**Who needs it**
- A restaurant chain wants a wheeled robot waiter in the figure of a waitress, carrying three trays in front of her. It takes dishes from kitchen to table, so that staff can stay with the guests.
- The chain runs the robots itself and pays its own technicians to repair them.
- Volume: 300 a year.

**Serving**
- 30 kg of dishes in all while driving; 80 kg on the trays when standing on level floor.
- Flat area of each tray at least 350 x 270 mm. Bowls 70 mm high fit anywhere on the lower trays.
- All trays between 550 and 1050 mm above the floor.
- Staff choose the table on a screen; a seated guest sends the robot away with a touch. It answers the restaurant's radio table pagers.

**Driving**
- 0.6 m/s, through aisles 900 mm wide. It must be able to back out from a table.
- Ramps of 1 in 12 (5 degrees) and floor edges of 5 mm, fully loaded.
- It stops within 0.5 m from full speed, also down the ramp, and holds there without power.
- It sees people, chairs and table edges, and follows magnetic floor tape where that is laid.
- With a nearly flat battery, one person can still push it away.

**Size and mass**
- At most 650 mm wide and 900 mm long, trays included; 1.4 to 1.8 m tall.
- At most 110 kg empty.

**Power**
- 24 V. 20 hours on one charge at a mean draw of 38 W, over a day that is mostly waiting.

**Surroundings and upkeep**
- Indoors, on hard floors that may be wet. Spilled drinks, daily wiping, knocks from chairs.
- Head, trays, body and base cover come off on site with hand tools, without cutting a wire or a glued joint.
- Battery changed within 15 minutes.

# The design

**Dishes hang out in front**

The figure decides the hard load case. The trays must lie ahead of the body, so every dish tries to tip the robot on its face, and most of all when it brakes. I set the trays' middles 258, 288 and 320 mm ahead of the neck's axis, stepping forward downwards because the skirt widens there. I carry 95 kg for the empty robot, with its centre about on the neck's axis and 350 mm high. That is an estimate, to be checked on scales.

The first question is which wheels drive. With drive wheels behind and casters in front, 125 kg of loaded robot would leave only 293 N on the driven tyres. A hard stop shifts another 207 N forward. The 86 N left can't brake anything, so that layout loses. I put the drive wheels in front, 160 mm ahead of the neck, and two swivel casters behind. The tyres then carry 934 N loaded, and dishes add to their grip.

Forward tipping is now about the tyres. Empty, 95 x 9.81 x 0.160 = 149 N m hold the robot down. 30 kg spread over the trays take 38 N m away and leave 111. The brakes' 171 N at a centre 0.46 m high ask for 79. With all 30 kg on the bottom tray it is 102 against 73. That is enough but not generous, so the battery lies low and to the rear as a counterweight, the bottom plate is 15 mm steel, and two fixed casters wait 10 mm above the floor, 70 mm ahead of the axles.

**Torque, brakes and keeping the tyres down**

Up the ramp the robot needs 107 N, and I allow 25 N for rolling. Two hub motors rated at 6 N m on 140 mm tyres give 171 N. A geared motor beside each wheel would do it too, but adds a reducer to maintain. A 5 mm edge is harder: 467 N on a tyre, with a lever of 26 mm, take 12.1 N m of the 16 N m peak. At 495 degrees a second the tyre runs at 0.6 m/s.

Each hub holds a spring-applied brake of 6 N m. Stop button, power switch, breaker, low-voltage cut-off and charger plug all drop one contactor, and both brakes fall in with it. Down a ramp the turning motors could keep the driver alive and the brakes open, so its enable input lies across the contactor's coil and cuts both within 0.01 s. Plain diodes would let the brakes' current linger. With 47 V suppressors instead, the brakes are bought to grip within another 0.05 s. A hold-to-run button in the skirt's back has its own fuse and frees the brakes for pushing.

Four rigid supports would rock on an uneven floor. Each motor therefore sits on a milled aluminium swing arm, pivoted 265 mm behind the axle and 48 mm above the floor. The plate rides on a rubber buffer on each arm. Where the floor drops, a coil spring pushes the tyre after it, over about 10 mm. With the arm leading from a low pivot, braking presses the tyre down by 48/265 = 0.18 of the brake force.

**Carrying the trays without the skin**

Posts from the base to the trays would be simple, but they would stand in the laser scanner's view. I let the arms carry. A 50 x 50 x 3 steel mast rises from the bottom plate to a shoulder plate, and two bent tubes, 25 x 3, run down inside the sleeves and forward to the hands. With 80 kg on the bottom tray, each tube sees 393 N x 0.32 m = 126 N m. Over 1,022 mm³ that is 123 MPa, against 235 for the steel. The arm plates, twisted by the same moment, reach about 150. The mast sees 251 N m, about 40 MPa at its brace holes.

Bends and welds are never exact. The arms are dowelled to the shoulder plate in a hole and a slot, and the threads in the palms are cut after welding, in a jig that takes the arm by those same holes. A spare upper body then fits an old rack.

The rack is a 4 mm stainless frame on the palms, two bent side plates and four aluminium crossbars. The screws that hold trays, frame and crossbars are stainless.

**A figure in halves**

At 300 a year, injection moulds for a skirt 881 mm high are out of proportion, and hand-laid laminate costs many hours for each robot. I form the skins from ABS sheet, 4 mm for the skirt, 3.5 for the arms and 3 for torso and head. Skirt, torso and head split on the plane through the neck, and each half narrows from its seam, so it leaves its tool. Flat ABS ribs behind the seams set the halves in line and give the adhesive a land. Trays are formed as well. The neck spigot, a thin cup with an even wall, is moulded. Steel plates and brackets are laser-cut, and bent where needed, which needs no tooling.

The scanner looks out of a slot 42 mm high across the front and round both corners. Its floor starts at 157 mm, and the tyres, 140 high, rise 11 at most, so drives and scanner share the front. A depth camera behind the visor, tilted 30 degrees down, covers table edges; ultrasonic sensors look forward and back; a magnetic sensor hangs 18 mm above the floor.

**Energy, cables and taking it apart**

20 h at 38 W are 760 Wh. A LiFePO4 pack of 25.6 V and 50 Ah holds 1,280, of which the cut-off lets out about 90%.

Motor cables leave through the hollow axles, with slack at the arms. One loom climbs the mast to a socket behind the screen, where one plug serves the head and one the body. Rack sensors and touch pads have their own plugs.

Assembly runs upwards: drives, mast, decks, a test of the bare chassis, then the finished skirt lowered over the mast, battery, upper body, head, rack. In reverse, screen and bezel come off first, to reach the plugs. Then the head has two screws, the rack six under the top tray, the upper body four through the neck, and the skirt eight from below, once its leads are released through the hatch. The battery slides out behind a hatch with six screws.

**Check against the brief**

- Size: met. 581 mm wide, about 800 long, 1600 tall. Mass: met, 95 kg, to be weighed.
- Trays: met. The flat floor is about 408 x 303 mm; trays lie from 625 to 951 mm. The lowest clearance, under the forearms at the middle tray's rear, is about 84 mm.
- 30 kg driving: met by calculation with the dishes centred on their trays. All of it on the front half of the bottom tray leaves 80 N m against 73. The lean on the buffers takes about 4 of these, so a hard stop may still set the anti-tip casters down: to be tested. 80 kg standing: mast and arm tubes hold, and 48 N m keep it upright when the load is spread. All on the bottom tray, 24 N m remain, of which the lean on the squeezed buffers takes about 12. With the axles 10 mm further back only 6 would remain, and the anti-tip casters would come down. That sets the axles' place, and with it the skirt's foot, which the tyres clear by only about 8 mm. On the tray's front half, 80 kg take 785 x 0.236 = 185 N m against 149: missed, it tips onto the anti-tip casters. Either axles and skirt's foot move about 30 mm forward, which would help the hard stop too, or the chain must agree to keep such loads off that half. To be tested, with the side plates' flanges and the ABS trays, and never to be driven.
- Speed and ramp: met for the motors, 132 N against 171. Under the anti-tip casters a ramp leaves only 1 to 2 mm when loaded; tyre wear and the buffers' settling have still to be taken off that. The 5 mm edge: met for the motors; empty, the rear casters need 294 N, a grip of 0.55, to be tested on wet tiles; if the tyres slip, the casters must be larger.
- Aisle: met for driving through and backing out. The tail swings on a radius of about 470 mm, so it can't turn right round on the centre line of a 900 mm aisle.
- Stopping: 0.13 m on the level and 0.35 m down the ramp, before the brakes' delay. Met on the level by calculation; down the ramp to be tested, as a delay of 0.1 s could use up the rest. The fast switch-off allows 0.01 + 0.05 = 0.06 s, which gives 0.45 m, or just under 0.5 if the empty robot turns out at 100 kg. Brakes a tenth weaker would need 0.6 m, so 6 N m must be their guaranteed least. Holding: met, 171 N against 107.
- Pushing by hand, sensing, tape, pagers, screen and touch pads: provided for, to be tested.
- 24 V: met. 20 hours: met, about 30 h at 38 W. But waiting alone takes an estimated 34 W and driving adds 60, so 38 W covers little more than an hour of driving; the pack allows nearly eight. At 4 A, recharging limits daily work to about 17 h; 20 h every day would take 7.4 A, and so a larger charger, fuse and socket.
- Spills, wiping and knocks: to be tested. The 2 mm gap round the scanner would let liquid in. A sponge ring on the slot's floor closes it and ends 4 mm below the scanner's window.
- Taking apart on site: met for head, trays and body. The robot must be raised to reach the skirt's screws, and how is still to be settled. Battery in 15 minutes: to be timed.

The weak side is a push from the side. I estimate that 80 N at the shoulder begin to lift one side of the empty robot, and that about 130 would topple it. Two more anti-tip casters therefore stand under the bottom plate's left and right edges, 10 mm above the floor; a ramp's crest takes about 9 of that. They touch after a lean of about 8 degrees, and the empty robot then withstands 95 x 9.81 x 0.19 / 1.2 = 148 N. Loaded, its weight lies further forward, where the casters help little, and about 170 N topple it. Gap and pushes are to be tested. The chain has yet to say what push it must withstand; more would take a wider base. Heavy dishes belong at the back of the trays; the bottom tray is the worst for tipping forward.

design.py (build123d, millimetres) builds the pieces and their assembly, and ends with product, the parts list, where each made piece names the folder of its shop programs. Part 1 of 4:

FILE: design.py
"""Waitress-shaped food delivery robot with three trays.

A steel chassis runs on two sprung hub motors under the trays and two casters behind, with four anti-tip casters at its front and side edges.
A mast and two arm tubes carry the tray rack; the vacuum-formed shells clothe them and take little of its load.
Head, tray rack, upper body and skirt each unplug, unscrew and lift off, and each is bonded and painted on the bench.
The neck stands on the z axis, the front is -y, the robot's left is +x.
"""
import math
from bisect import bisect
from functools import cache
from itertools import accumulate

from build123d import *


SIDES = (1, -1)  # the robot's left, then its right
FRONT, BACK = -1, 1
UP = (Align.CENTER, Align.CENTER, Align.MIN)
DOWN = (Align.CENTER, Align.CENTER, Align.MAX)
CLEAR = {3: 3.4, 4: 4.5, 5: 5.5, 6: 6.6, 8: 9}  # ISO 273 medium clearance holes
TAP_DRILL, TAP_ROOM = {3: 2.5, 4: 3.3, 5: 4.2, 6: 5, 8: 6.8}, 3  # and how much deeper it goes than a blind thread

# ---------------------------------------------------------------- Figure
SKIRT_WALL, ARM_WALL, WALL = 4, 3.5, 3
BOND, SEAM = 0.1, 0.08  # left for the adhesive: under a lap, and on each edge of a seam
RIB, SLIM_RIB = (20, 20), (10, 8)  # width and depth of the ribs behind the seams, which set the halves in line and lap both
WAIST_RIB_Z, SHOULDER_RIB_X, HEAD_RIB_END = (916, 1028), (62, 130), 58  # where they end; the head's so many degrees under the ears
FORMER_T, FORMER_Z, FORMER_WINDOW = 10, 1135, (46, 42, 1132)  # two plates in each armhole: thickness, middle, and width, height and level of the cable window
PILOT_PLAY = 0.5  # round the inner one
DRAFT_LEAD = 0.6  # each half is widest this far beyond its parting
RING_POINTS = 48
HEM_Z, WAIST_Z, SPIGOT_Z, NECK_Z = 28, 885, 909, 1305
# Rows: z, half width, depth from the parting, fullness, pinch toward the sides
SKIRT_FRONT = [(8, 292, 260, 4.5, 0), (100, 285, 261, 4.5, 0), (190, 268, 241, 4.4, 0), (345, 232, 206, 4, 0), (520, 189, 162, 3.6, 0), (690, 150, 120, 3.2, 0), (820, 121, 88, 3, 0),
               (858, 111, 77, 3, 0), (884, 103, 68, 3, 0), (930, 103, 68, 3, 0)]
SKIRT_BACK = [(8, 292, 299, 3.2, 0), (100, 285, 292, 3.2, 0), (190, 268, 275, 3.2, 0), (345, 232, 243, 3.2, 0), (520, 189, 206, 3.1, 0), (690, 150, 167, 3, 0), (820, 121, 127, 3, 0),
              (858, 111, 110, 3, 0), (884, 103, 98, 3, 0), (930, 103, 98, 3, 0)]
TORSO_FRONT = [(870, 109, 74, 3, 0), (938, 109, 74, 3, 0), (957, 104, 75, 3, 0), (985, 117, 95, 3, 0), (1015, 134, 117, 3, 0), (1036, 143, 130, 3, 0), (1060, 145.5, 140, 3, 0), (1090, 148, 144, 3, 0), (1125, 151, 132, 3, 0),
               (1160, 160, 107, 2.8, 0.1), (1190, 182, 83, 2.4, 0.3), (1210, 190, 68, 2, 0.5), (1221, 166, 62, 2, 0.6), (1228, 141, 58, 2, 0.6), (1239, 110, 55, 2, 0.5), (1250, 73, 53, 2, 0.2), (1265, 56, 53, 2, 0), (1285, 53, 53, 2, 0), (1320, 53, 53, 2, 0)]
TORSO_BACK = [(870, 109, 104, 3, 0), (945, 109, 104, 3, 0), (962, 105, 94, 3, 0), (985, 117, 94, 3.2, 0), (1015, 134, 94, 3.4, 0), (1036, 143, 94, 3.4, 0), (1060, 148.5, 94, 3.4, 0), (1090, 154, 94, 3.4, 0), (1125, 159, 94, 3.4, 0),
              (1160, 161, 94, 3.4, 0), (1195, 161, 94, 3, 0.1), (1210, 161, 86, 2.5, 0.35), (1221, 158, 76, 2.1, 0.55), (1228, 141, 69, 2, 0.6), (1239, 110, 61, 2, 0.5), (1250, 73, 56, 2, 0.2), (1265, 56, 53, 2, 0), (1285, 53, 53, 2, 0), (1320, 53, 53, 2, 0)]
# The arm meets the torso on x = SHOULDER_X, and its halves part on x = ARM_X.
# Rows: y and z of the front or upper edge, y and z of the rear or lower edge, depth outward, depth inward
SHOULDER_X, ARM_X = 143, 175
ARM = [(-55, 1165, 55, 1165, 49, 140), (-54, 1125, 54, 1125, 50, 95), (-50, 1080, 50, 1080, 49, 55), (-46, 1025, 47, 1025, 48, 31), (-42, 985, 46, 985, 47, 30), (-39, 950, 45, 938, 47, 30), (-40, 938, 42, 888, 46, 30),
       (-43, 930, 22, 857, 46, 29), (-51, 925, -25, 848, 45, 29), (-68, 923, -68, 852, 44, 28), (-130, 923, -130, 864, 41, 26), (-200, 923, -200, 876, 38, 23), (-260, 923, -260, 880, 41, 24), (-305, 923, -305, 882, 41, 24)]
SHOULDER_DOME, HAND_DOME = 64, 42
ARM_PORT, ARM_PORT_D = (-207, 899), 10  # y and z of the cable holes in the wrist
HEAD_Z, HEAD_R, NECK_R, NECK_BLEND = 1455, 145, 53, 12
EAR_X, EAR_R, EAR_BLEND = 168, 56, 70
CUP_Z, CUP_R, CUP_DRAFT, CUP_RIM = 1277, 48.7, 0.7, 30  # the spigot in the neck: its foot, its draft, and the degrees up the head to which it flares
CUP_BALL = HEAD_R - WALL - BOND / 2
CUP_WINDOW, CUP_WINDOW_D = (0, 28), 26  # passes the head plug
NECK_SCREW_X, NECK_SCREW_Z = 30, 1291  # two screws in the nape
# Visor: x and z of the middle of its top, its upper corner, its widest place, its lower corner and the middle of its foot
VISOR = [(0, 1516), (101, 1514), (109, 1450), (97, 1374), (0, 1364)]
VISOR_CORNER, VISOR_T, VISOR_LAP = 22, 2, 6
EYE_X, EYE_Z, EYE_D = 48, 1445, 30
MIC_D, MIC_HOLE = 9, 9.2
RECESS_Z, RECESS_TOP, RECESS_Y, LINER_T, RECESS_EDGE, RECESS_WALL_T, RECESS_PLAY = 167, 209, -36, 10, 8, 4, 0.5
COVE_R, COVE_LAND, COVE_L = 19, 0.8, 500  # two strips blend the recess's wall into its floor and roof
SCANNER_SEAL = (86, 69, 4)  # outside, inside and height of the sponge ring that closes the floor's gap round the scanner, below its window
SPEAKER_Z, SPEAKER_D, SPEAKER_HOLE, SPEAKER_SCREWS = 800, 92, 70, 80
SONAR_D, SONAR_L, SONAR_HOLE = 22, 30, 22.5
SONARS = [(FRONT, 0, 470), (BACK, 55, 640), (BACK, -55, 640)]  # side, x and z
WEDGE_D, WEDGE_BORE, WEDGE_T, WEDGE_ANGLE = 30, 23, 8, 22  # they aim each sonar about 9 degrees down, well under the bottom tray's edge
STOP_Z, STOP_HOLE = 929, 22.3  # IEC 60947-5-1 panel hole
BUTTON_Z, RELEASE_Z, BUTTON_HOLE = 982, 780, 19.2  # power button in the torso's back and brake release in the skirt's
CHARGE_X, CHARGE_Z, CHARGE_HOLE = 208, 140, 16.2  # GX16 socket
SCREEN_Z, SCREEN, SCREEN_BOX, SCREEN_VIEW = 1098, (100, 165, 6), (88, 150, 14), (88, 156)  # 7 inch, upright
BEZEL, BEZEL_SCREWS, BEZEL_SEAT = (118, 198, 9), 179, 6
HATCH_Z, HATCH_HALF, HATCH_CORNER, HATCH_LAP = (97, 560), (158, 95), 30, 26  # foot and top of the opening, which passes the battery
HATCH_Y, HATCH_LEAN = 232, 12  # the cover's own plane
HATCH_SCREWS = [(s * x, z) for x, z in ((168, 130), (141, 330), (114, 530)) for s in SIDES]
WAIST_PAD, WAIST_PAD_X, WAIST_PAD_Z = (12, 16, 5.5), 75, (WAIST_Z + SPIGOT_Z) / 2  # the torso slips over the skirt with 3 of play all round, which four sponge pads take up
NUT_HOLE, NUT_H, SMALL_NUT_HOLE, SMALL_NUT_H = 7, 1, 6, 0.5  # hole and head of the M5 and the M4 rivet nut
HATCH_NUT_H, SHELL_HOLE = 3, 6
HATCH_LIFT = HATCH_NUT_H + BOND  # it stands on the nuts' spacer heads
HATCH_SEAL = (8, 4.5)  # sponge tape over the top and down both sides; the open foot drains, and airs the battery bay
HATCH_RIM = WALL + 0.25  # its greatest thickness under the screws, as formed
RING_PILOT = 3.3  # for thread-forming screws 4.2

# ---------------------------------------------------------------- Tray rack
TRAY, TRAY_CORNER, TRAY_T, TRAY_BEND, TRAY_HOLE = (455, 350, 20), 55, 3, 3, 5
TRAY_RIM, TRAY_SLOPE = 13, 10  # from the edge to the top of the inner wall, and from there to the floor
TRAY_Z, TRAY_PITCH = 931, 153  # under the top tray
TRAY_Y = (-258, -288, -320)  # top, middle, bottom
TRAY_SCREWS = ([(192, -324), (180, -137)], [(196, -311), (196, -204)], [(196, -374), (196, -190)])
RACK_X, SIDE_T = 232, 2
FRAME_T, FRAME_Y, FRAME_WINDOW = 4, (-348, -120), (220, 110)
FLANGE_W, FLANGE_X, FLANGE_SCREWS = 26, 219, (-303, -224, -145)
SIDE_TOP = (-318, -130)
SIDE_OUTLINE = [(-318, 900), (-310, 885), (-345, 640), (-394, 636), (-394, 604), (-108, 604), (-108, 630), (-160, 642), (-142, 885), (-130, 900)]
BAR_W, BAR_H = 20, 12
PAD_Y, PAD_Z, PAD, PAD_SCREWS, BOX, BOX_DEEP, BOX_WALL = -207, 836, 86, 60, 80, 20, 2  # 86 mm wall-switch plate
PAD_CABLE_D, BOX_PORT, BOX_PORT_D = 12, 20, 5
RECEIVER, RECEIVER_Y, RECEIVER_Z, RECEIVER_SCREWS = (42, 50, 22), -234, 767, 30
RANGE_X, RANGE_Y, RANGE_DROP, RANGE_D, RANGE_L, RANGE_W, RANGE_SCREWS = 135, -354, 23, 18, 40, 27, (-337, -324)
RANGE_TILT = -10  # the beams rise over the middle tray's dishes and guard the top tray; their first 150 are blanked
PLUG_D, PLUG_L, PLUG_THREAD, ELBOW_PLUG = 10, 26, 7, (15, 16)  # IEC 61076-2-104 M8 plugs on range sensors and pads
PAGER, PAGERS = (56, 96, 8), [(-140, -213, 6), (-77, -200, 5), (77, -201, -7), (137, -209, -8)]
CALL_BUTTON, CALL_AT = (52, 18), (-2, -224)

# ---------------------------------------------------------------- Chassis
# Standing: the tyres are the front supports, so the payload adds to their grip, and no spring pushes up behind them.
# The battery lies low and behind them, against the trays' load. The driver's braking is limited to the brakes' torque.
# The design load of 80 kg is borne at rest.
PLATE_Z, BASE_T, PLATE_T = 70, 15, 10  # underside and thickness of the bottom plate, and thickness of the plates on mast and arms
PLATE_TOP = PLATE_Z + BASE_T
PLATE_OUTLINE = (270, -251, 280, 12, 210)  # half width, front, back, front and rear corner radius
RING_OPENING, RING_T, RING_END, CLEAT = (246, -180, 262, 20, 190), 10, -70, (120, -222)  # the ring ends behind the tyres; half width and back of the cleat between them
RING_SCREWS = [(s * x, y) for x, y in ((258, -52), (258, 60), (40, 271)) for s in SIDES]
CLEAT_SCREWS = [(s * 30, -238) for s in SIDES]
WHEEL_D, WHEEL_W, WHEEL_X, WHEEL_Y = 140, 50, 165, -160  # 5.5 inch hub motors, in the plinth's front corners under the recess
AXLE_Z, AXLE_D, AXLE_FLAT, BRAKE_D = WHEEL_D / 2, 16, 6.5, 96
# The swing arms lead, from low pivots under the plate. The plate rides on a rubber buffer on each; where the floor falls away, a coil spring keeps 130 N on the tyre.
SWING_X, SWING_W, PIVOT_Y, PIVOT_Z, PIVOT_D, BUSH_D = 97, 30, 105, 48, 12, 14
RIDE_Y, RIDE_D, RIDE_H, RIDE_STUD, RIDE_SQUEEZE = -65, 30, 20, 20, 1  # 250 N/mm: squeezed by 1 empty, 2 with 30 kg and 4 with 80
SWING_BOSS, SWING_FOOT, SWING_TOP, SWING_TAIL = 13, -20, 42, (55, 20)  # measured from the pivot
SWING_SEAT = PLATE_Z - PIVOT_Z - RIDE_H + RIDE_SQUEEZE
CAP, CAP_SCREWS, CAP_GAP = (SWING_W, 50, 10), 32, 0.3
BUMP, DROOP = 2.3, 2.1  # degrees to the bump buffer, and until the tail meets the bottom plate: about 10 at the wheel each way
STAND_T, STAND_GAP, STAND_Y = 4, 32.6, (-90, 30)  # its ends, from the pivot
STAND_SCREWS, STAND_CLEAR = (-80, -20, 20), 6.4  # from the pivot, in ISO 273 fine holes: they keep the wheel in line against a blow from the side
SPRING_Y, SPRING_OD, SPRING_WIRE, SPRING_FITTED, SPRING_FREE, SPRING_COILS = -16, 28, 3.2, 120, 160, 14  # 5 N/mm, 200 N
BUFFER_D, BUFFER_H, BUFFER_STUD, GUIDE_D, GUIDE_SHOULDER, GUIDE_ROD = 20, 20, 18, 18, 28, 95
TIP_CASTERS, TIP_D, TIP_W, TIP_H = [(s * x, y) for x, y in ((75, -230), (235, 0)) for s in SIDES], 40, 20, 60  # they run 10 over the floor. In front it is 8 when loaded, and the foot of a 5 degree ramp needs 6; at the sides its crest needs 9, load included
TIP_PLATE, TIP_SCREWS = (56, 40), (43, 26)
CASTERS = [(s * 155, 208) for s in SIDES]
CASTER_D = 50  # wheel diameter
CASTER_W = 28  # tread width
CASTER_H = 70  # total height, floor to plate top
CASTER_PL = 60  # plate length
CASTER_PW = 60  # plate width
CASTER_PT = 3  # plate thickness
CASTER_HX = 48  # bolt holes apart, along the plate's length
CASTER_HY = 48  # bolt holes apart, along its width
CASTER_HOLE = 6.2  # bolt hole
CASTER_OFF = 12  # axle behind the swivel axis
CASTER_HUB = 32  # hub length, between the fork's legs
CASTER_AXLE = 6  # axle bolt
CASTER_T = 3  # fork sheet thickness
CASTER_RACE = 40  # diameter of the swivel bearing
CASTER_RH = 8  # height of the swivel bearing
# The battery stands against the mast's foot between two angles, under two webbing straps: cases 2 larger or smaller each way are held alike.
BATTERY, BATTERY_FRONT, BAY_W, BAY_Y = (260, 195, 165), 42, 268, 128
BATTERY_Y = BATTERY_FRONT + BATTERY[1] / 2
STRAP_X, STRAP_W, STRAP_T, STRAP_SLOT, BUCKLE, BUCKLE_Z = 50, 25, 1.2, (30, 15), (30, 9, 42), 190
SHEET_T = 2
ANGLE_LEG, ANGLE_W, ANGLE_T, ANGLE_HOLE, ANGLE_PITCH = 30, 44, 3, 21, 22
POST_D, POST_L, POST_THREAD, POST_CHAMFER = 20, 200, 20, 0.5
LOWER_POSTS = [(s * x, y) for x, y in ((135, -19), (152, 166)) for s in SIDES]
UPPER_POSTS = [(s * x, y) for x, y in ((60, -19), (115, 157)) for s in SIDES]
DECK_T, MIDDLE_OUTLINE, UPPER_OUTLINE = 4, (190, -33, 205, 10, 70), (140, -33, 178, 10, 50)
MIDDLE_Z = PLATE_TOP + POST_L
MIDDLE_TOP = MIDDLE_Z + DECK_T
UPPER_Z = MIDDLE_TOP + POST_L
UPPER_TOP = UPPER_Z + DECK_T
LOOM_D, MIDDLE_LOOM, UPPER_LOOM = 40, (0, 56), (0, 84)
MAST, MAST_WALL, MAST_TOP = 50, 3, 1150
# The cables that climb the mast's back end in one socket behind the screen, where the plugs of the upper body and the head go in.
FRONT_LANE, GATHER_Z = -MAST / 2 - 5, 700
LANES = {name: ((k // 2 - 2.5) * 8, MAST / 2 + 8 + 9 * (k % 2)) for k, name in enumerate((
    "camera", "microphone", "left eye", "right eye", "right range", "right pad", "left pad", "screen", "left range", "stop", "switch in", "switch out"))}
LANES |= {name: (x, MAST / 2 + 12.5) for name, x in (("depth camera", -16), ("pager", 0))}
LOOM_SOCKET, LOOM_SOCKET_Z, LOOM_SOCKET_SCREWS = (56, 25, 30), 1025, 44
LOOM_PLUGS, LOOM_PLUG, LOOM_PLUG_IN = {"head": (-16, 15), "body": (8, 31)}, (16, 30), 10  # x and width of each; depth and height; how far they go in
UPPER_TIES, LOWER_TIES, TIE_W, TIE_T, GLAND_D = (740, 860, 980), (225, 400), 4.8, 1.3, 12
FOOT_OUTLINE, FOOT_SCREWS, GUSSET = (65, -70, BATTERY_FRONT, 6, 6), [(s * 50, y) for y in (-55, 18) for s in SIDES], (38, 62, 6)
MAST_CAP, BODY_SCREWS = (32, -32, 47, 8, 8), [(s * 12, y) for y in (-12, 35) for s in SIDES]  # the skirt passes the cap; a driver reaches the screws down the neck
SHOULDER_PLATE, ARM_PLATE_W, SHOULDER_SCREWS = (88, *MAST_CAP[1:]), 64, [(x, s * 19) for x in (44, 72) for s in SIDES]
DOWELS, DOWEL_D, DOWEL_L, DOWEL_FIT, DOWEL_SLOT = [(38, 0), (78, 0)], 6, 20, 0.02, 9  # tight in the shoulder plate; in the arm plate one slides in a hole, one in a slot
SHOULDER_Z = MAST_TOP + 2 * PLATE_T
TUBE_D, TUBE_WALL, TUBE_X, TUBE_Z, TUBE_BEND, TUBE_END = 25, 3, 184, 902.5, 50, -302
TUBE_TOP = SHOULDER_Z + PLATE_T
PALM_W, PALM_H, PALM_Y, PALM_SCREWS, PALM_SINK = 16, 12, (-296, -150), (-280, -223, -166), 11.4
NOTCH_D, NOTCH_X, NOTCH_Y, NOTCH_Z = 32, TUBE_X + PALM_W / 2 + BOND, (PALM_Y[0] + 10, PALM_Y[1] - 10), 928
FACE_Y, FACE_Z, FACE_W, FACE_H, FACE_STEM, FACE_T = -95, 1356, 140, 56, 36, 3
FACE_FOOT_Z, FACE_FOOT_Y, FACE_SCREWS = CUP_Z + WALL, (-33, 12), [(0, -16), (0, 4)]
# The depth camera looks down from behind the visor. Past a full top tray it sees table tops and chair arms from 230 ahead of the rack.
BROW_Z, BROW_L, BROW_LENS, BROW_TILT = 1481, 44, 26, 30
EYE_BOARD, EYE_SCREWS, CAMERA_SCREWS, LENS_D = (36, 48), 40, 22, 12
SCANNER_Y, SCANNER_Z, SCANNER_D, SCANNER_H, SCANNER_SCREWS = -104, 155, 72, 41, 40
SCANNER_SPAN, SCANNER_W, SCANNER_FOOT_X = 80, 60, 55
GUIDE_SENSOR, GUIDE_Y, GUIDE_SCREWS, GUIDE_CABLE_Y = (170, 24, 17), -195, 150, -155
# Cased units: width, length over the flanges, height, distance between screws across, place on the deck
DRIVER = (97, 150, 31, 70, (-121, 69))
CONVERTER = (74, 74, 32, 50, (85, 35))
AMPLIFIER = (36, 64, 18, 0, (150, 120))
COMPUTER = (100, 130, 40, 70, (-84, 66))
ROUTER = (56, 62, 22, 0, (0, 143))
UNIT_FLANGE, UNIT_T = 12, 2
RAIL_L, RAIL_AT, RAIL_SCREWS = 172, (17, 149), 120  # IEC 60715 top-hat rail 35 x 7.5
MODULE_W, FUSE_W, FUSES = 18, 9, ("release", "logic", "charge", "fuse")
RAIL_X = {"relay": -55, "guard": -37, "return": -10, "breaker": 17, "contactor": 44, **{name: 66.5 + k * FUSE_W for k, name in enumerate(FUSES)}}
RAIL_H = {"relay": 72, "guard": 72, "return": 50, "breaker": 72, "contactor": 66, **dict.fromkeys(FUSES, 64)}
POLE_X, ENTRY, ENTRY_DROP = 8.5, (10, 6, 7), 30  # a double module's two poles; the wire entries, which take their wires side by side
SOCKET_PITCH = 17
BOARD, BOARD_AT, BOARD_SCREWS, BOARD_T, BOARD_CORNER = (90, 120), (85, 64), (81, 111), 1.6, 3
# Sockets on the control board, in its own coordinates
PLUG_X, PLUG_PITCH, PLUG_H = 37, 12.5, 6
BOARD_PLUGS = {name: (side * PLUG_X, (k - 3.5) * PLUG_PITCH) for side, names in (
    (-1, ("left eye", "right eye", "charger", "stop", "computer", "driver", "coil", "power")),
    (1, ("guide", "sonar", "right range", "right pad", "pager", "left range", "left pad", "rear sonars"))) for k, name in enumerate(names)}
EYE_PLUG = (11, -18)


# ================================================================ Sculpted bodies
def even(rows, count, step):
    """Rows at even steps, on curves that pass through the given ones and never overshoot them."""
    steps = [step(a, b) for a, b in zip(rows, rows[1:])]
    rates = [[(v - u) / h for u, v in zip(a, b)] for a, b, h in zip(rows, rows[1:], steps)]
    slopes = [rates[0], *([2 * p * q / (p + q) if p * q > 0 else 0 for p, q in zip(a, b)] for a, b in zip(rates, rates[1:])), rates[-1]]
    out = []
    for i in range(count):
        s, k = i * sum(steps) / (count - 1), 0
        while k < len(steps) - 1 and s > steps[k]:
            s, k = s - steps[k], k + 1
        t, h = s / steps[k], steps[k]
        out.append([(1 + 2 * t) * (1 - t) ** 2 * a + t * (1 - t) ** 2 * h * p + t * t * (3 - 2 * t) * b + t * t * (t - 1) * h * q
                    for a, b, p, q in zip(rows[k], rows[k + 1], slopes[k], slopes[k + 1])])
    return out


def ring(centre, across, deep, full=2, pinch=0):
    """Evenly spread points round a section with the half axes across and deep, starting on the side away from deep."""
    fine = [(t := math.sin(k * math.pi / 400), math.sqrt((1 - t ** full) * (1 - pinch * t * t))) for k in range(201)]
    run = [0, *accumulate(math.dist(a, b) for a, b in zip(fine, fine[1:]))]
    quarter = []
    for k in range(RING_POINTS // 4):
        s = run[-1] * k / (RING_POINTS // 4)
        i = bisect(run, s) - 1
        quarter.append([u + (v - u) * (s - run[i]) / (run[i + 1] - run[i]) for u, v in zip(fine[i], fine[i + 1])])
    half = [*((u, -v) for u, v in quarter), (1, 0), *quarter[:0:-1]]
    return [centre + across * (u * way) + deep * (v * way) for way in (1, -1) for u, v in half]


def skin(rings, inset):
    """The solid lofted through the rings, or the one that lies inset inside it all over. It is true to a little past the parting."""
    middle, moved = [sum(r, Vector()) / RING_POINTS for r in rings], []
    for i, points in enumerate(rings):
        before, after = rings[max(i - 1, 0)], rings[min(i + 1, len(rings) - 1)]
        normals = [(points[(k + 1) % RING_POINTS] - points[k - 1]).cross(after[k] - before[k]).normalized() for k in range(RING_POINTS)]
        outward = math.copysign(1, sum(n.dot(p - middle[i]) for n, p in zip(normals, points)))
        moved.append([p - n * (inset * outward) for p, n in zip(points, normals)])
    for i in (0, -1):  # flat ends
        axis = (rings[i][0] - middle[i]).cross(rings[i][RING_POINTS // 4] - middle[i]).normalized()
        level = sum(p.dot(axis) for p in moved[i]) / RING_POINTS
        moved[i] = [p + axis * (level - p.dot(axis)) for p in moved[i]]
    first, last = RING_POINTS // 4 - 3, RING_POINTS * 3 // 4 + 3
    return Solid.make_loft([Wire([Edge.make_spline(r[first:last + 1], parameters=list(range(last - first + 1))), Edge.make_line(r[last], r[0]), Edge.make_line(r[0], r[first])]) for r in moved])


def upright(rows, side, count, inset):
    rows = even(rows, count, lambda a, b: math.dist(a[:3], b[:3]))
    return skin([ring(Vector(0, -side * DRAFT_LEAD, z), Vector(half, 0, 0), Vector(0, side * deep, 0), full, pinch) for z, half, deep, full, pinch in rows], inset)


@cache
def skirt_body(side, inset=0):
    return upright(SKIRT_BACK if side == BACK else SKIRT_FRONT, side, 46, inset)


@cache
def torso_body(side, inset=0):
    return upright(TORSO_BACK if side == BACK else TORSO_FRONT, side, 64, inset)


def dome(row, dy, dz):
    """Rows that close the arm beyond a row, from the tip inward."""
    y0, z0, y1, z1, outer, inner = row
    y, z, rows = (y0 + y1) / 2, (z0 + z1) / 2, []
    for angle in (12, 20, 30, 45, 60, 75):
        f, g = math.sin(math.radians(angle)), math.cos(math.radians(angle))
        rows.append((y + (y0 - y) * f + dy * g, z + (z0 - z) * f + dz * g, y + (y1 - y) * f + dy * g, z + (z1 - z) * f + dz * g, outer * f, inner * f))
    return rows


@cache
def arm_body(half, inset=0):
    """The left arm from shoulder to hand: half 1 is the outer one, -1 the inner."""
    rows = even([*dome(ARM[0], 0, SHOULDER_DOME), *ARM, *dome(ARM[-1], -HAND_DOME, 0)[::-1]], 70, lambda a, b: math.dist(a[:4], b[:4]) / min(math.dist(b[:2], b[2:4]), 80))
    return skin([ring(Vector(ARM_X - half * DRAFT_LEAD, (y0 + y1) / 2, (z0 + z1) / 2), Vector(0, (y1 - y0) / 2, (z1 - z0) / 2), Vector(outer if half > 0 else -inner, 0, 0), 2.2 if half > 0 else 2)
                 for y0, z0, y1, z1, outer, inner in rows], inset)


@cache
def head_body(inset=0):
    """Ball, ear domes and neck stub."""
    with BuildPart(mode=Mode.PRIVATE) as head:
        with BuildSketch() as profile:
            Circle(HEAD_R - inset)
            with Locations((EAR_X - EAR_R, 0), (EAR_R - EAR_X, 0)):
                Circle(EAR_R - inset)
            split(bisect_by=Plane.XZ, keep=Keep.BOTTOM)
            fillet([v for v in profile.vertices() if 1 < v.Y < EAR_R], EAR_BLEND + inset)
        revolve(axis=Axis.X)
        with Locations((0, 0, NECK_Z - HEAD_Z - 15)):
            Cylinder(NECK_R - inset, 60, align=UP)
        fillet([e for e in head.edges().filter_by(GeomType.CIRCLE) if abs(e.radius - NECK_R + inset) < 0.01 and NECK_Z - HEAD_Z < e.center().Z < -100], NECK_BLEND + inset)
    return head.part.solid().translate((0, 0, HEAD_Z), transform=True)


def block(x0, x1, y0, y1, z0, z1):
    """A box between its limits."""
    return Solid.make_box(abs(x1 - x0), abs(y1 - y0), abs(z1 - z0), Plane((min(x0, x1), min(y0, y1), min(z0, z1))))


def wall(outer, inner, trim):
    """The wall between two bodies, as far as it lies within trim."""
    return outer.intersect(trim).solids()[0].cut(inner)


def seat(body, side, x, z):
    """The place on the front or back of a body at x and z; its z axis points out of the surface."""
    point, normal = max(body.find_intersection_points(Axis((x, 0, z), (0, side, 0))), key=lambda hit: side * hit[0].Y)
    return Plane(point, x_dir=Vector(0, 0, 1).cross(normal), z_dir=normal).location


def pierce(places, diameter, depth=12):
    """Holes square to a shell."""
    with Locations(*places):
        Cylinder(diameter / 2, 2 * depth, mode=Mode.SUBTRACT)


def down_to(body, place):
    """The place moved along its own axis onto the nearest face of a body."""
    plane = Plane(place)
    return place * Pos(0, 0, min((plane.to_local_coords(hit).Z for hit, normal in body.find_intersection_points(Axis(plane.origin, plane.z_dir))), key=abs))


def skirt_seat(side, x, z, inset=0):
    return seat(skirt_body(side), side, x, z) * Pos(0, 0, -inset)


def torso_seat(side, x, z):
    return seat(torso_body(side), side, x, z)


def speaker_screws():
    return [skirt_seat(FRONT, 0, SPEAKER_Z) * Pos(0, s * SPEAKER_SCREWS / 2, 0) for s in SIDES]


def sonar_seat(side, x, z):
    return skirt_seat(side, x, z) * Rot(WEDGE_ANGLE, 0, 0)


def sonar_seats(side):
    return [sonar_seat(*sonar) for sonar in SONARS if sonar[0] == side]


def neck_screws():
    return [torso_seat(BACK, s * NECK_SCREW_X, NECK_SCREW_Z) for s in SIDES]


def hatch_screws():
    return [skirt_seat(BACK, x, z, -HATCH_RIM - HATCH_LIFT) for x, z in HATCH_SCREWS]


def bezel_nuts():
    return [torso_seat(BACK, 0, SCREEN_Z) * Pos(0, s * BEZEL_SCREWS / 2, 0) for s in SIDES]


def skirt_points(side, z, inset, y_from=0):
    """Points round one half of the skirt at height z, from its left edge to its right."""
    body, points = skirt_body(side, inset), []
    for k in range(25):
        way = (math.cos(k * math.pi / 24), side * math.sin(k * math.pi / 24) * 0.85, 0)
        start = Vector(0, y_from, z)
        hit = max(body.find_intersection_points(Axis(start, way)), key=lambda h: (h[0] - start).dot(Vector(way)))[0]
        points.append(Vector(hit.X, hit.Y))
    return points


def arcs_through(points):
    """An arc through each three points in turn, or a line where they run straight."""
    threes = zip(points[::2], points[1::2], points[2::2])
    return [Edge.make_three_point_arc(a, b, c) if (b - a).cross((c - a).normalized()).length > 0.02 else Edge.make_line(a, c) for a, b, c in threes]


def skirt_line(side, z, inset, y_from=0):
    return arcs_through(skirt_points(side, z, inset, y_from))


def visor_outline(inset=0):
    """Seen from the front, in x and z."""
    top, upper, widest, lower, foot = VISOR
    mirrored = lambda p: (-p[0], p[1])
    with BuildSketch(mode=Mode.PRIVATE) as outline:
        with BuildLine():
            ThreePointArc(mirrored(upper), top, upper)
            ThreePointArc(upper, widest, lower)
            ThreePointArc(lower, foot, mirrored(lower))
            ThreePointArc(mirrored(lower), mirrored(widest), mirrored(upper))
        make_face()
        fillet(outline.vertices(), VISOR_CORNER)
        if inset:
            offset(amount=-inset)
    return outline.sketch


def hatch_outline(foot, top, lap=0):
    """The opening in the skirt between two levels; with lap, the cover over it."""
    with BuildSketch(mode=Mode.PRIVATE) as outline:
        Polygon((-HATCH_HALF[0], foot), (HATCH_HALF[0], foot), (HATCH_HALF[1], top), (-HATCH_HALF[1], top), align=None)
        fillet(outline.vertices(), HATCH_CORNER)
        if lap:
            offset(amount=lap)
    return outline.sketch


def cover_outline():
    reach = (HATCH_Z[1] - HATCH_Z[0]) / 2 / math.cos(math.radians(HATCH_LEAN))
    return hatch_outline(-reach, reach, HATCH_LAP)


def prism(outline, side):
    """An outline in x and z, drawn out from the parting to the front or the back."""
    return Solid.extrude(Plane.XZ * outline.face(), (0, side * 400, 0))


# ================================================================ Shells
def make_skirt_front():
    with BuildPart() as skirt:
        add(wall(skirt_body(FRONT), skirt_body(FRONT, SKIRT_WALL), block(-400, 400, -SEAM, -400, HEM_Z, SPIGOT_Z)))
        add(block(-400, 400, -400, RECESS_Y, RECESS_Z - LINER_T, RECESS_TOP + LINER_T), mode=Mode.SUBTRACT)  # scanner recess
        with BuildSketch(Plane.XZ):
            with Locations((0, SPEAKER_Z)):
                Circle(SPEAKER_HOLE / 2)
        extrude(amount=400, mode=Mode.SUBTRACT)
        pierce(speaker_screws(), CLEAR[3])
        pierce(sonar_seats(FRONT), SONAR_HOLE)
    return skirt.part


def make_skirt_back():
    with BuildPart() as skirt:
        add(wall(skirt_body(BACK), skirt_body(BACK, SKIRT_WALL), block(-400, 400, SEAM, 400, HEM_Z, SPIGOT_Z)))
        add(prism(hatch_outline(*HATCH_Z), BACK), mode=Mode.SUBTRACT)
        pierce(hatch_screws(), NUT_HOLE)
        pierce(sonar_seats(BACK), SONAR_HOLE)
        pierce([skirt_seat(BACK, CHARGE_X, CHARGE_Z)], CHARGE_HOLE)
        pierce([skirt_seat(BACK, 0, RELEASE_Z)], BUTTON_HOLE)
    return skirt.part


HATCH_PLANE = Plane((0, HATCH_Y, sum(HATCH_Z) / 2), x_dir=(-1, 0, 0), z_dir=Vector(0, 1, 0).rotate(Axis.X, HATCH_LEAN))


def make_hatch():
    """Service cover over battery, breaker and boards"""
    outer, inner = (HATCH_PLANE.to_local_coords(skirt_body(BACK, -lift)) for lift in (WALL + HATCH_LIFT, HATCH_LIFT))
    with BuildPart() as hatch:
        add(wall(outer, inner, Solid.extrude(cover_outline().face().translate((0, 0, -60)), (0, 0, 100))))
        pierce([HATCH_PLANE.location.inverse() * place for place in hatch_screws()], SHELL_HOLE)
    return hatch.part


def make_hatch_seal():
    """As stuck on round the opening, before the cover squeezes it"""
    with BuildSketch() as band:
        add(hatch_outline(*HATCH_Z, 1 + HATCH_SEAL[0]))
        add(hatch_outline(*HATCH_Z, 1), mode=Mode.SUBTRACT)
        split(bisect_by=Plane.XZ.offset(-HATCH_Z[0] - HATCH_CORNER), keep=Keep.BOTTOM)
    with BuildPart() as seal:
        add(wall(skirt_body(BACK, -HATCH_SEAL[1]), skirt_body(BACK), prism(band.sketch, BACK)))
    return seal.part


def make_waist_pad():
    with BuildPart() as pad:
        Box(*WAIST_PAD, align=UP)
    return pad.part


def make_sonar_wedge():
    """One lies on each side of the skirt's wall; its square face is z = 0"""
    with BuildPart() as wedge:
        with BuildSketch():
            Circle(WEDGE_D / 2)
            Circle(WEDGE_BORE / 2, mode=Mode.SUBTRACT)
        extrude(amount=-2 * WEDGE_T)
        split(bisect_by=Plane(Pos(0, 0, -WEDGE_T) * Rot(-WEDGE_ANGLE, 0, 0)), keep=Keep.TOP)
    return wedge.part


def plate_outline(half, front, back, front_r, back_r):
    """A rectangle about the y axis with round corners."""
    with BuildSketch(mode=Mode.PRIVATE) as outline:
        with Locations((0, (front + back) / 2)):
            Rectangle(2 * half, back - front)
        fillet(outline.vertices().group_by(Axis.Y)[0], front_r)
        fillet(outline.vertices().group_by(Axis.Y)[-1], back_r)
    return outline.sketch


def skirt_inside(gap):
    """What fits into the skirt on top of the bottom plate."""
    front, back = (skirt_line(side, PLATE_TOP + RING_T, SKIRT_WALL + gap, side) for side in (FRONT, BACK))
    with BuildSketch(mode=Mode.PRIVATE) as outline:
        with BuildLine():
            add(front + back)
            Line(front[0] @ 0, back[0] @ 0)
            Line(front[-1] @ 1, back[-1] @ 1)
        make_face()
    return outline.sketch


def make_skirt_ring():
    """Bonded into the skirt; it ties the halves and stands on the bottom plate"""
    with BuildPart() as ring_:
        with BuildSketch():
            add(skirt_inside(1.5 * BOND))
            add(plate_outline(*RING_OPENING), mode=Mode.SUBTRACT)
            split(bisect_by=Plane.XZ.offset(-RING_END), keep=Keep.BOTTOM)
            holes(RING_SCREWS, RING_PILOT)
        extrude(amount=RING_T)
    return ring_.part


def make_skirt_cleat():
    """Bonded into the plinth's front; it stands on the bottom plate between the tyres"""
    with BuildPart() as cleat:
        with BuildSketch():
            add(skirt_inside(3 * BOND))
            with Locations((0, CLEAT[1])):
                Rectangle(2 * CLEAT[0], 100, align=(Align.CENTER, Align.MAX), mode=Mode.INTERSECT)
            holes(CLEAT_SCREWS, RING_PILOT)
        extrude(amount=RING_T)
    return cleat.part


def recess_edge(z):
    """Arcs that run smoothly round the skirt's front at height z, from the recess wall on the right to that on the left."""
    points = skirt_points(FRONT, z, 0, RECESS_Y - RECESS_WALL_T)[12::-1]
    arcs, way = [], Vector(1, 0)
    for start, end in zip([points[0], *points[2:]], points[2:]):
        arcs.append(Edge.make_tangent_arc(start, way, end))
        way = arcs[-1] % 1
    return [Edge.make_three_point_arc(*(Vector(-p.X, p.Y) for p in (arc @ 1, arc @ 0.5, arc @ 0))) for arc in arcs[::-1]] + arcs


def recess_plate(z, scanner_hole):
    """Floor or roof of the recess. Its z = 0 lies on the skirt's cut edge and is flush with it; the other face's edge is rounded."""
    arcs = recess_edge(z)
    with BuildPart() as plate:
        with BuildSketch():
            with BuildLine():
                add(arcs)
                Line(arcs[0] @ 0, arcs[-1] @ 1)
            make_face()
        extrude(amount=LINER_T, dir=(0, 0, 1))
        fillet(plate.edges().group_by(Axis.Z)[-1].filter_by(GeomType.CIRCLE), RECESS_EDGE)
        if scanner_hole:
            with Locations((0, SCANNER_Y, LINER_T)):
                Hole(SCANNER_D / 2 + 2)
    return plate.part


RECESS_CUT = (RECESS_Z - LINER_T, RECESS_TOP + LINER_T)


def make_recess_floor():
    return recess_plate(RECESS_CUT[0], True)


def make_recess_roof():
    return recess_plate(RECESS_CUT[1], False)


def make_scanner_seal():
    """As stuck on the recess's floor, before the scanner squeezes it"""
    outer, inner, height = SCANNER_SEAL
    return sleeve(outer, inner, 0, height)


def make_recess_wall():
    foot, top = (skirt_points(FRONT, z, 0, RECESS_Y - RECESS_WALL_T / 2)[0].X for z in RECESS_CUT)
    height = RECESS_CUT[1] - RECESS_CUT[0] - RECESS_PLAY
    with BuildPart() as plate:
        with BuildSketch():
            Polygon((-foot, 0), (foot, 0), (top, height), (-top, height), align=None)
        extrude(amount=RECESS_WALL_T)
    return plate.part


def cove_section():
    """In y and z, from the corner that it fills."""
    leg = COVE_R + COVE_LAND
    with BuildSketch(mode=Mode.PRIVATE) as section:
        Rectangle(leg, leg, align=Align.MIN)
        with Locations((leg, leg)):
            Circle(COVE_R, mode=Mode.SUBTRACT)
    return section.sketch


def make_recess_cove():
    with BuildPart() as cove:
        with BuildSketch(Plane.YZ):
            add(cove_section())
        extrude(amount=COVE_L / 2, both=True)
    return cove.part


def make_torso_front():
    with BuildPart() as torso:
        add(wall(torso_body(FRONT), torso_body(FRONT, WALL), block(SEAM - SHOULDER_X, SHOULDER_X - SEAM, -SEAM, -400, WAIST_Z, NECK_Z - SEAM)))
    return torso.part


def screen_window():
    with BuildSketch(mode=Mode.PRIVATE) as window:
        with Locations((0, SCREEN_Z)):
            RectangleRounded(SCREEN_BOX[0] + 4, SCREEN_BOX[1] + 4, 5)
    return window.sketch


def make_torso_back():
    with BuildPart() as torso:
        add(wall(torso_body(BACK), torso_body(BACK, WALL), block(SEAM - SHOULDER_X, SHOULDER_X - SEAM, SEAM, 400, WAIST_Z, NECK_Z - SEAM)))
        add(prism(screen_window(), BACK), mode=Mode.SUBTRACT)
        pierce(neck_screws(), CLEAR[4])
        pierce(bezel_nuts(), SMALL_NUT_HOLE)
        pierce([torso_seat(BACK, 0, STOP_Z)], STOP_HOLE)
        pierce([torso_seat(BACK, 0, BUTTON_Z)], BUTTON_HOLE)
    return torso.part


def make_screen_bezel():
    """The raised panel on the back. It holds the screen against the torso; with both off, a hand reaches the buttons' nuts and the loom's plugs."""
    with BuildPart() as bezel:
        with BuildSketch():
            RectangleRounded(*BEZEL[:2], 10)
        extrude(amount=BEZEL[2])
        fillet(bezel.edges().group_by(Axis.Z)[-1], 4)
        with BuildSketch():
            RectangleRounded(SCREEN[0] + 0.6, SCREEN[1] + 0.6, 1)
        extrude(amount=SCREEN[2], mode=Mode.SUBTRACT)
        with BuildSketch():
            RectangleRounded(*SCREEN_VIEW, 2)
        extrude(amount=BEZEL[2], mode=Mode.SUBTRACT)
        with GridLocations(0, BEZEL_SCREWS, 1, 2):
            Cylinder(4, SMALL_NUT_H, align=UP, mode=Mode.SUBTRACT)
            with Locations((0, 0, BEZEL[2])):
                CounterBoreHole(CLEAR[4] / 2, 4.2, BEZEL[2] - BEZEL_SEAT)
    return bezel.part


def make_left_arm_outer():
    with BuildPart() as arm:
        add(wall(arm_body(1), arm_body(1, ARM_WALL), block(ARM_X + SEAM, 400, -400, 400, 800, NECK_Z)))
        with BuildSketch(Plane.YZ):  # the palm block comes through here
            SlotCenterPoint((sum(NOTCH_Y) / 2, NOTCH_Z), (NOTCH_Y[0], NOTCH_Z), NOTCH_D)
        extrude(amount=NOTCH_X, mode=Mode.SUBTRACT)
        pierce([Location((ARM_X, *ARM_PORT), (0, 90, 0))], ARM_PORT_D, 60)
    return arm.part


def make_left_arm_inner():
    with BuildPart() as arm:
        add(wall(arm_body(-1), arm_body(-1, ARM_WALL), block(SHOULDER_X + SEAM, ARM_X - SEAM, -400, 400, 800, NECK_Z)))
        pierce([Location((ARM_X, *ARM_PORT), (0, 90, 0))], ARM_PORT_D, 60)
    return arm.part


def make_right_arm_outer():
    with BuildPart() as arm:
        add(make_left_arm_outer())
        mirror(about=Plane.YZ, mode=Mode.REPLACE)
    return arm.part


def make_right_arm_inner():
    with BuildPart() as arm:
        add(make_left_arm_inner())
        mirror(about=Plane.YZ, mode=Mode.REPLACE)
    return arm.part


def make_head_front():
    with BuildPart() as head:
        add(wall(head_body(), head_body(WALL), block(-400, 400, -SEAM, -400, NECK_Z + SEAM, 1700)))
        add(prism(visor_outline(VISOR_LAP), FRONT), mode=Mode.SUBTRACT)
    return head.part


MIC_SEAT = Location((0, HEAD_R, HEAD_Z), (-90, 0, 0))


def make_head_back():
    with BuildPart() as head:
        add(wall(head_body(), head_body(WALL), block(-400, 400, SEAM, 400, NECK_Z + SEAM, 1700)))
        pierce([MIC_SEAT], MIC_HOLE)
    return head.part


def make_visor():
    with BuildPart() as visor:
        with Locations((0, 0, HEAD_Z)):
            Sphere(HEAD_R + BOND + VISOR_T)
            Sphere(HEAD_R + BOND, mode=Mode.SUBTRACT)
        add(prism(visor_outline(), FRONT), mode=Mode.INTERSECT)
    return visor.part


@cache
def cup_body(inset=0):
    """The neck spigot's outside, or its hollow; both run on past its rim."""
    foot, radius = CUP_Z + inset, CUP_R - inset
    with BuildPart(mode=Mode.PRIVATE) as cup:
        with BuildSketch(Plane.XZ) as profile:
            with Locations((0, HEAD_Z)):
                Circle(CUP_BALL - inset)
            Polygon((0, foot), (radius, foot), (radius + (HEAD_Z - foot) * math.tan(math.radians(CUP_DRAFT)), HEAD_Z), (0, HEAD_Z), align=None)
            split(bisect_by=Plane.YZ)
            for k, blend in ((1, NECK_BLEND + inset), (0, 1.5 * WALL - inset)):
                fillet([v for v in profile.vertices().sort_by(Axis.Y) if v.X > 1][k], blend)
        revolve(axis=Axis.Z)
    return cup.part

def cup_moulding():
    with BuildPart(mode=Mode.PRIVATE) as cup:
        add(cup_body())
        add(cup_body(WALL), mode=Mode.SUBTRACT)
        with Locations((0, 0, HEAD_Z)):
            Cone(2 * HEAD_R * math.tan(math.radians(CUP_RIM)), 0, 2 * HEAD_R, align=DOWN, mode=Mode.INTERSECT)
        with BuildSketch(Plane.XY.offset(CUP_Z)):
            with Locations(*FACE_SCREWS):
                Circle(CLEAR[4] / 2)
            with Locations(CUP_WINDOW):
                Circle(CUP_WINDOW_D / 2)
        extrude(amount=WALL, mode=Mode.SUBTRACT)
    return cup.part


def neck_nuts():
    """On the spigot's wall, behind the screws in the nape."""
    return [down_to(cup_body(), place) for place in neck_screws()]


def make_neck_spigot():
    """A cup that is bonded into the head and slips into the neck; the face bracket stands on its floor. Built in place"""
    with BuildPart() as spigot:
        add(cup_moulding())
        pierce(neck_nuts(), SMALL_NUT_HOLE, 2 * WALL)
    return spigot.part


# ================================================================ Seam ribs
def spread(start, end, count):
    return [start + (end - start) * k / (count - 1) for k in range(count)]


def bearing(degrees):
    return Vector(1, 0).rotate(Axis.Z, degrees)


def inner_points(plane, halves, rays, gap=BOND):
    """Where rays in a plane come within a bond line of the shells. halves are the shells' inner bodies, each with its distance from the plane."""
    points = []
    for start, way in rays:
        axes = [(body, Axis(plane.from_local_coords((start.X, start.Y, level)), plane.x_dir * way.X + plane.y_dir * way.Y)) for body, level in halves]
        runs = [(hit - axis.position).dot(axis.direction) for body, axis in axes for hit, normal in body.find_intersection_points(axis)]
        points.append(start + way * (min(run for run in runs if run > 0) - gap))
    return points


def rib(points, section):
    """A flat rib whose back runs anticlockwise through the points."""
    ways = [(points[min(k + 1, len(points) - 1)] - points[max(k - 1, 0)]).normalized() for k in range(len(points))]
    inner = [point + way.rotate(Axis.Z, 90) * section[1] for point, way in zip(points, ways)]
    with BuildPart() as part:
        with BuildSketch():
            with BuildLine():
                add(arcs_through(points) + arcs_through(inner))
                Line(points[0], inner[0])
                Line(points[-1], inner[-1])
            make_face()
        extrude(amount=section[0], dir=(0, 0, 1))
    return part.part


def parting_rib(front, back, rays, section=RIB):
    """Behind a seam on y = 0, drawn in x and z."""
    return rib(inner_points(Plane.XZ, [(front, section[0] / 2), (back, -section[0] / 2)], rays), section)


def make_skirt_rib():
    """Its foot stands on the skirt ring."""
    levels = spread(PLATE_TOP, 830, 23) + spread(840, SPIGOT_Z - 9, 8)
    with BuildPart() as part:
        add(parting_rib(skirt_body(FRONT, SKIRT_WALL), skirt_body(BACK, SKIRT_WALL), [(Vector(0, z), bearing(0)) for z in levels]))
        split(bisect_by=Plane.XZ.offset(-PLATE_TOP - RING_T - BOND), keep=Keep.BOTTOM)
    return part.part


def make_waist_rib():
    return parting_rib(torso_body(FRONT, WALL), torso_body(BACK, WALL), [(Vector(0, z), bearing(0)) for z in spread(*WAIST_RIB_Z, 17)])


def make_shoulder_rib():
    return parting_rib(torso_body(FRONT, WALL), torso_body(BACK, WALL), [(Vector(x, SHOULDER_Z), bearing(90)) for x in spread(*SHOULDER_RIB_X[::-1], 9)], SLIM_RIB)


def make_head_rib():
    return parting_rib(head_body(WALL), head_body(WALL), [(Vector(0, HEAD_Z), bearing(angle)) for angle in spread(-HEAD_RIB_END, 180 + HEAD_RIB_END, 65)])


def make_arm_rib():
    """Drawn in y and z: from under the wrist, round the elbow and over the shoulder to the crook. The tube fills the hand."""
    rows = even(ARM[:12], 41, lambda a, b: math.dist(a[2:4], b[2:4]))
    ray = lambda row, k: (middle := Vector(row[0] + row[2], row[1] + row[3]) / 2, (Vector(*row[k:k + 2]) - middle).normalized())
    rays = [*(ray(row, 2) for row in rows[::-1]), *((Vector(0, ARM[0][1]), bearing(angle)) for angle in spread(15, 165, 11)), *(ray(row, 0) for row in rows[:17])]
    return rib(inner_points(Plane.YZ.offset(ARM_X), [(arm_body(half, ARM_WALL), half * SLIM_RIB[0] / 2) for half in SIDES], rays), SLIM_RIB)


def armhole_plate(front, back, gap):
    """Drawn in y and z, to the inside of two bodies at the shoulder. It slides onto the arm plate."""
    rays = [(Vector(0, FORMER_Z), bearing(angle)) for angle in spread(-65, 245, 45)]
    points = [point for body, half in ((back, rays[:22]), (front, rays[22:])) for point in inner_points(Plane.YZ.offset(SHOULDER_X), [(body, 0)], half, gap)]
    with BuildPart() as former:
        with BuildSketch():
            with BuildLine():
                add(arcs_through(points))
                Line(points[-1], points[0])
            make_face()
            with Locations((0, SHOULDER_Z + PLATE_T / 2)):
                Rectangle(ARM_PLATE_W + 4 * BOND, PLATE_T + 4 * BOND, mode=Mode.SUBTRACT)
            with Locations((0, FORMER_WINDOW[2])):
                RectangleRounded(*FORMER_WINDOW[:2], 12, mode=Mode.SUBTRACT)
        extrude(amount=FORMER_T, dir=(0, 0, 1))
    return former.part


def make_armhole_former():
    """Closes the arm's opening, hangs its shells on the steel, and is the land on which the torso's edge is bonded."""
    return armhole_plate(arm_body(-1, ARM_WALL), arm_body(-1, ARM_WALL), BOND)


def make_armhole_pilot():
    """Lies on the former and sets the torso's halves in line with the arm."""
    return armhole_plate(torso_body(FRONT, WALL), torso_body(BACK, WALL), PILOT_PLAY)


# ================================================================ Tray rack
def folded(points, thickness, radius):
    """The section of a bent sheet, from its middle line and inside radius."""
    with BuildSketch(mode=Mode.PRIVATE) as section:
        with BuildLine():
            FilletPolyline(*points, radius=radius + thickness / 2)
        trace(line_width=thickness)
    return section.sketch.clean()


def tray_line(lip):
    """Middle line of the tray's wall, in x and z, from the floor over the rim to lip beyond the edge."""
    edge, floor, rim = TRAY[0] / 2, TRAY_T / 2, TRAY[2] - TRAY_T / 2
    return [(edge - TRAY_CORNER + 20, floor), (edge - TRAY_RIM - TRAY_SLOPE + 2, floor), (edge - TRAY_RIM + 2, rim), (edge - 4, rim), (edge + lip, rim - 4 - lip)]


def round_tray(section, height):
    """A section in x and z, carried round the tray's outline and floored to height."""
    inner = (TRAY[0] - 2 * TRAY_CORNER + 40, TRAY[1] - 2 * TRAY_CORNER + 40, 20)
    with BuildPart(mode=Mode.PRIVATE) as body:
        with BuildSketch():
            path = RectangleRounded(*inner).wire()
        extrude(amount=height)
        sweep(Plane.XZ * section.face(), path)
    return body.part


def tray_holes(level):
    return [(s * x, y - TRAY_Y[level]) for x, y in TRAY_SCREWS[level] for s in SIDES]


def tray(level):
    with BuildPart() as part:
        with BuildSketch(mode=Mode.PRIVATE) as section:
            add(folded(tray_line(5), TRAY_T, TRAY_BEND))
            Rectangle(TRAY[0], 3 * TRAY[2], mode=Mode.INTERSECT)
        add(round_tray(section.sketch, TRAY_T))
        with Locations(*[(x, y, TRAY_T) for x, y in tray_holes(level)]):
            Hole(TRAY_HOLE / 2, TRAY_T)
    return part.part


def make_top_tray():
    return tray(0)


def make_middle_tray():
    return tray(1)


def make_bottom_tray():
    return tray(2)


def mirrored(points):
    return [(s * x, y) for x, y in points for s in SIDES]


def holes(points, diameter):
    """Round holes in the sketch in hand."""
    with Locations(*points):
        Circle(diameter / 2, mode=Mode.SUBTRACT)


FRAME_Z = TRAY_Z - FRAME_T
PALM_HOLES = mirrored([(TUBE_X, y) for y in PALM_SCREWS])
FLANGE_HOLES = mirrored([(FLANGE_X, y) for y in FLANGE_SCREWS])
RANGE_HOLES = mirrored([(RANGE_X, y) for y in RANGE_SCREWS])
BARS = [(y, TRAY_Z - level * TRAY_PITCH - BAR_H / 2) for level in (1, 2) for x, y in TRAY_SCREWS[level]]


def make_tray_frame():
    """Lies on both palms, carries the top tray and hangs the side plates."""
    with BuildPart() as frame:
        with BuildSketch():
            add(plate_outline(RACK_X - 2, *FRAME_Y, 20, 8))
            with Locations((0, sum(FRAME_Y) / 2)):
                RectangleRounded(*FRAME_WINDOW, 20, mode=Mode.SUBTRACT)
            holes(mirrored(TRAY_SCREWS[0]), 4)
            holes(RANGE_HOLES, 3)
            holes(FLANGE_HOLES, CLEAR[4])
        extrude(amount=FRAME_T)
        with Locations(*[(x, y, FRAME_T) for x, y in PALM_HOLES]):
            CounterSinkHole(CLEAR[5] / 2, PALM_SINK / 2, counter_sink_angle=90)
    return frame.part


def side_plate_line(side):
    web, top = side * (RACK_X + SIDE_T / 2), FRAME_Z - SIDE_T / 2
    return [(web, SIDE_OUTLINE[4][1]), (web, top), (side * (RACK_X + SIDE_T - FLANGE_W), top)]


def side_plate(side):
    """Built in place, flange inward."""
    with BuildPart() as plate:
        with BuildSketch(Plane.XZ):
            add(folded(side_plate_line(side), SIDE_T, SIDE_T))
        extrude(amount=450)
        with BuildSketch(Plane.YZ) as outline:
            Polygon((SIDE_TOP[0], TRAY_Z), *SIDE_OUTLINE, (SIDE_TOP[1], TRAY_Z), align=None)
            fillet([v for v in outline.vertices() if v.Y < TRAY_Z], 8)
            holes(BARS, CLEAR[5])
            holes([(PAD_Y + s * PAD_SCREWS / 2, PAD_Z) for s in SIDES], CLEAR[4])
            holes([(PAD_Y, PAD_Z)], PAD_CABLE_D)
            if side < 0:
                holes([(RECEIVER_Y, RECEIVER_Z + s * RECEIVER_SCREWS / 2) for s in SIDES], CLEAR[4])
                holes([(RECEIVER_Y, RECEIVER_Z)], CLEAR[8])
        extrude(amount=300, both=True, mode=Mode.INTERSECT)
        with Locations(*[(side * FLANGE_X, y, FRAME_Z) for y in FLANGE_SCREWS]):
            Hole(CLEAR[4] / 2, SIDE_T)
    return plate.part


def make_left_side_plate():
    return side_plate(1)


def make_right_side_plate():
    return side_plate(-1)


BAR_THREAD, CENTRE_DEEP = 16, 2.5


def blind_hole(place, size, depth):
    """A tapped hole down the place's -z, with its tapping drill's deeper hole and point."""
    core, deep = TAP_DRILL[size], depth + TAP_ROOM
    with Locations(place):
        Cylinder(size / 2, depth, align=DOWN, mode=Mode.SUBTRACT)
        Cylinder(core / 2, deep, align=DOWN, mode=Mode.SUBTRACT)
        with Locations((0, 0, -deep)):
            Cone(0, core / 2, 0.3 * core, align=DOWN, mode=Mode.SUBTRACT)


def centre_hole(z):
    """For the tailstock, in the lower end of a turned piece."""
    with Locations((0, 0, z)):
        Cone(CENTRE_DEEP * math.tan(math.radians(30)), 0, CENTRE_DEEP, align=UP, mode=Mode.SUBTRACT)


def make_crossbar():
    """Two carry each lower tray"""
    with BuildPart() as bar:
        Box(2 * RACK_X, BAR_W, BAR_H)
        with GridLocations(2 * TRAY_SCREWS[1][0][0], 0, 2, 1):
            Hole(4 / 2)
        for s in SIDES:
            blind_hole(Location((s * RACK_X, 0, 0), (0, s * 90, 0)), 5, BAR_THREAD)
    return bar.part


def square_tube(size, thickness, length):
    with BuildPart() as tube:
        with BuildSketch():
            RectangleRounded(size, size, 2 * thickness)
            RectangleRounded(size - 2 * thickness, size - 2 * thickness, thickness, mode=Mode.SUBTRACT)
        extrude(amount=length)
    return tube.part


def make_pad_box():
    with BuildPart() as box:
        add(square_tube(BOX, BOX_WALL, BOX_DEEP))
        with Locations(Location((BOX_PORT, -BOX / 2, BOX_DEEP / 2), (90, 0, 0))):
            Hole(BOX_PORT_D / 2, BOX_WALL)  # drain
    return box.part


RANGE_SEAT = Rot(RANGE_TILT, 0, 0) * Pos(0, 0, -RANGE_DROP) * Rot(90, 0, 0)
RANGE_BEND = Vector(SHEET_T / 2 * math.tan(math.radians(45 + RANGE_TILT / 2)), -SHEET_T / 2)
RANGE_LINE = [tuple(RANGE_BEND + bearing(RANGE_TILT - 90) * (RANGE_DROP + 13))[:2], tuple(RANGE_BEND)[:2], (RANGE_SCREWS[1] - RANGE_Y + 7, -SHEET_T / 2)]


def make_range_bracket():
    """Its origin lies under the tray frame, in the plane of its front face."""
    with BuildPart() as bracket:
        with BuildSketch(Plane.YZ):
            add(folded(RANGE_LINE, SHEET_T, SHEET_T))
        extrude(amount=RANGE_W / 2, both=True)
        with Locations(*[(0, y - RANGE_Y, 0) for y in RANGE_SCREWS]):
            Hole(CLEAR[3] / 2, SHEET_T)
        with Locations(RANGE_SEAT):
            Hole(RANGE_D / 2 + 0.15, SHEET_T)
    return bracket.part


# ================================================================ Chassis
def grid(centre, across, along):
    """The corners of a rectangle, or the ends of a line."""
    return sorted({(centre[0] + i * across / 2, centre[1] + k * along / 2) for i in SIDES for k in SIDES})


def unit_screws(unit):
    width, length, height, across, at = unit
    return grid(at, across, length - UNIT_FLANGE)


CASTER_SCREWS = [p for at in CASTERS for p in grid(at, CASTER_HY, CASTER_HX)] + [p for at in TIP_CASTERS for p in grid(at, *TIP_SCREWS)]
STAND_HOLES = mirrored([(SWING_X, PIVOT_Y + y) for y in STAND_SCREWS])
BAY_SCREWS = grid((0, BAY_Y), BAY_W + 2 * ANGLE_HOLE, ANGLE_PITCH)
BRACE_SCREWS = grid((0, MAST / 2 + NUT_H + ANGLE_HOLE), ANGLE_PITCH, 0)
SCANNER_FEET = grid((0, SCANNER_Y), 2 * SCANNER_FOOT_X, 36)
GUIDE_HOLES = grid((0, GUIDE_Y), GUIDE_SCREWS, 0)
SPRINGS = mirrored([(SWING_X, SPRING_Y)])
SCANNER_HOLES = grid((0, SCANNER_Y), SCANNER_SCREWS, SCANNER_SCREWS)
MIDDLE_SCREWS = unit_screws(DRIVER) + unit_screws(CONVERTER) + unit_screws(AMPLIFIER)
UPPER_SCREWS = unit_screws(COMPUTER) + unit_screws(ROUTER)
RAIL_HOLES = grid(RAIL_AT, RAIL_SCREWS, 0)
BOARD_HOLES = grid(BOARD_AT, *BOARD_SCREWS)
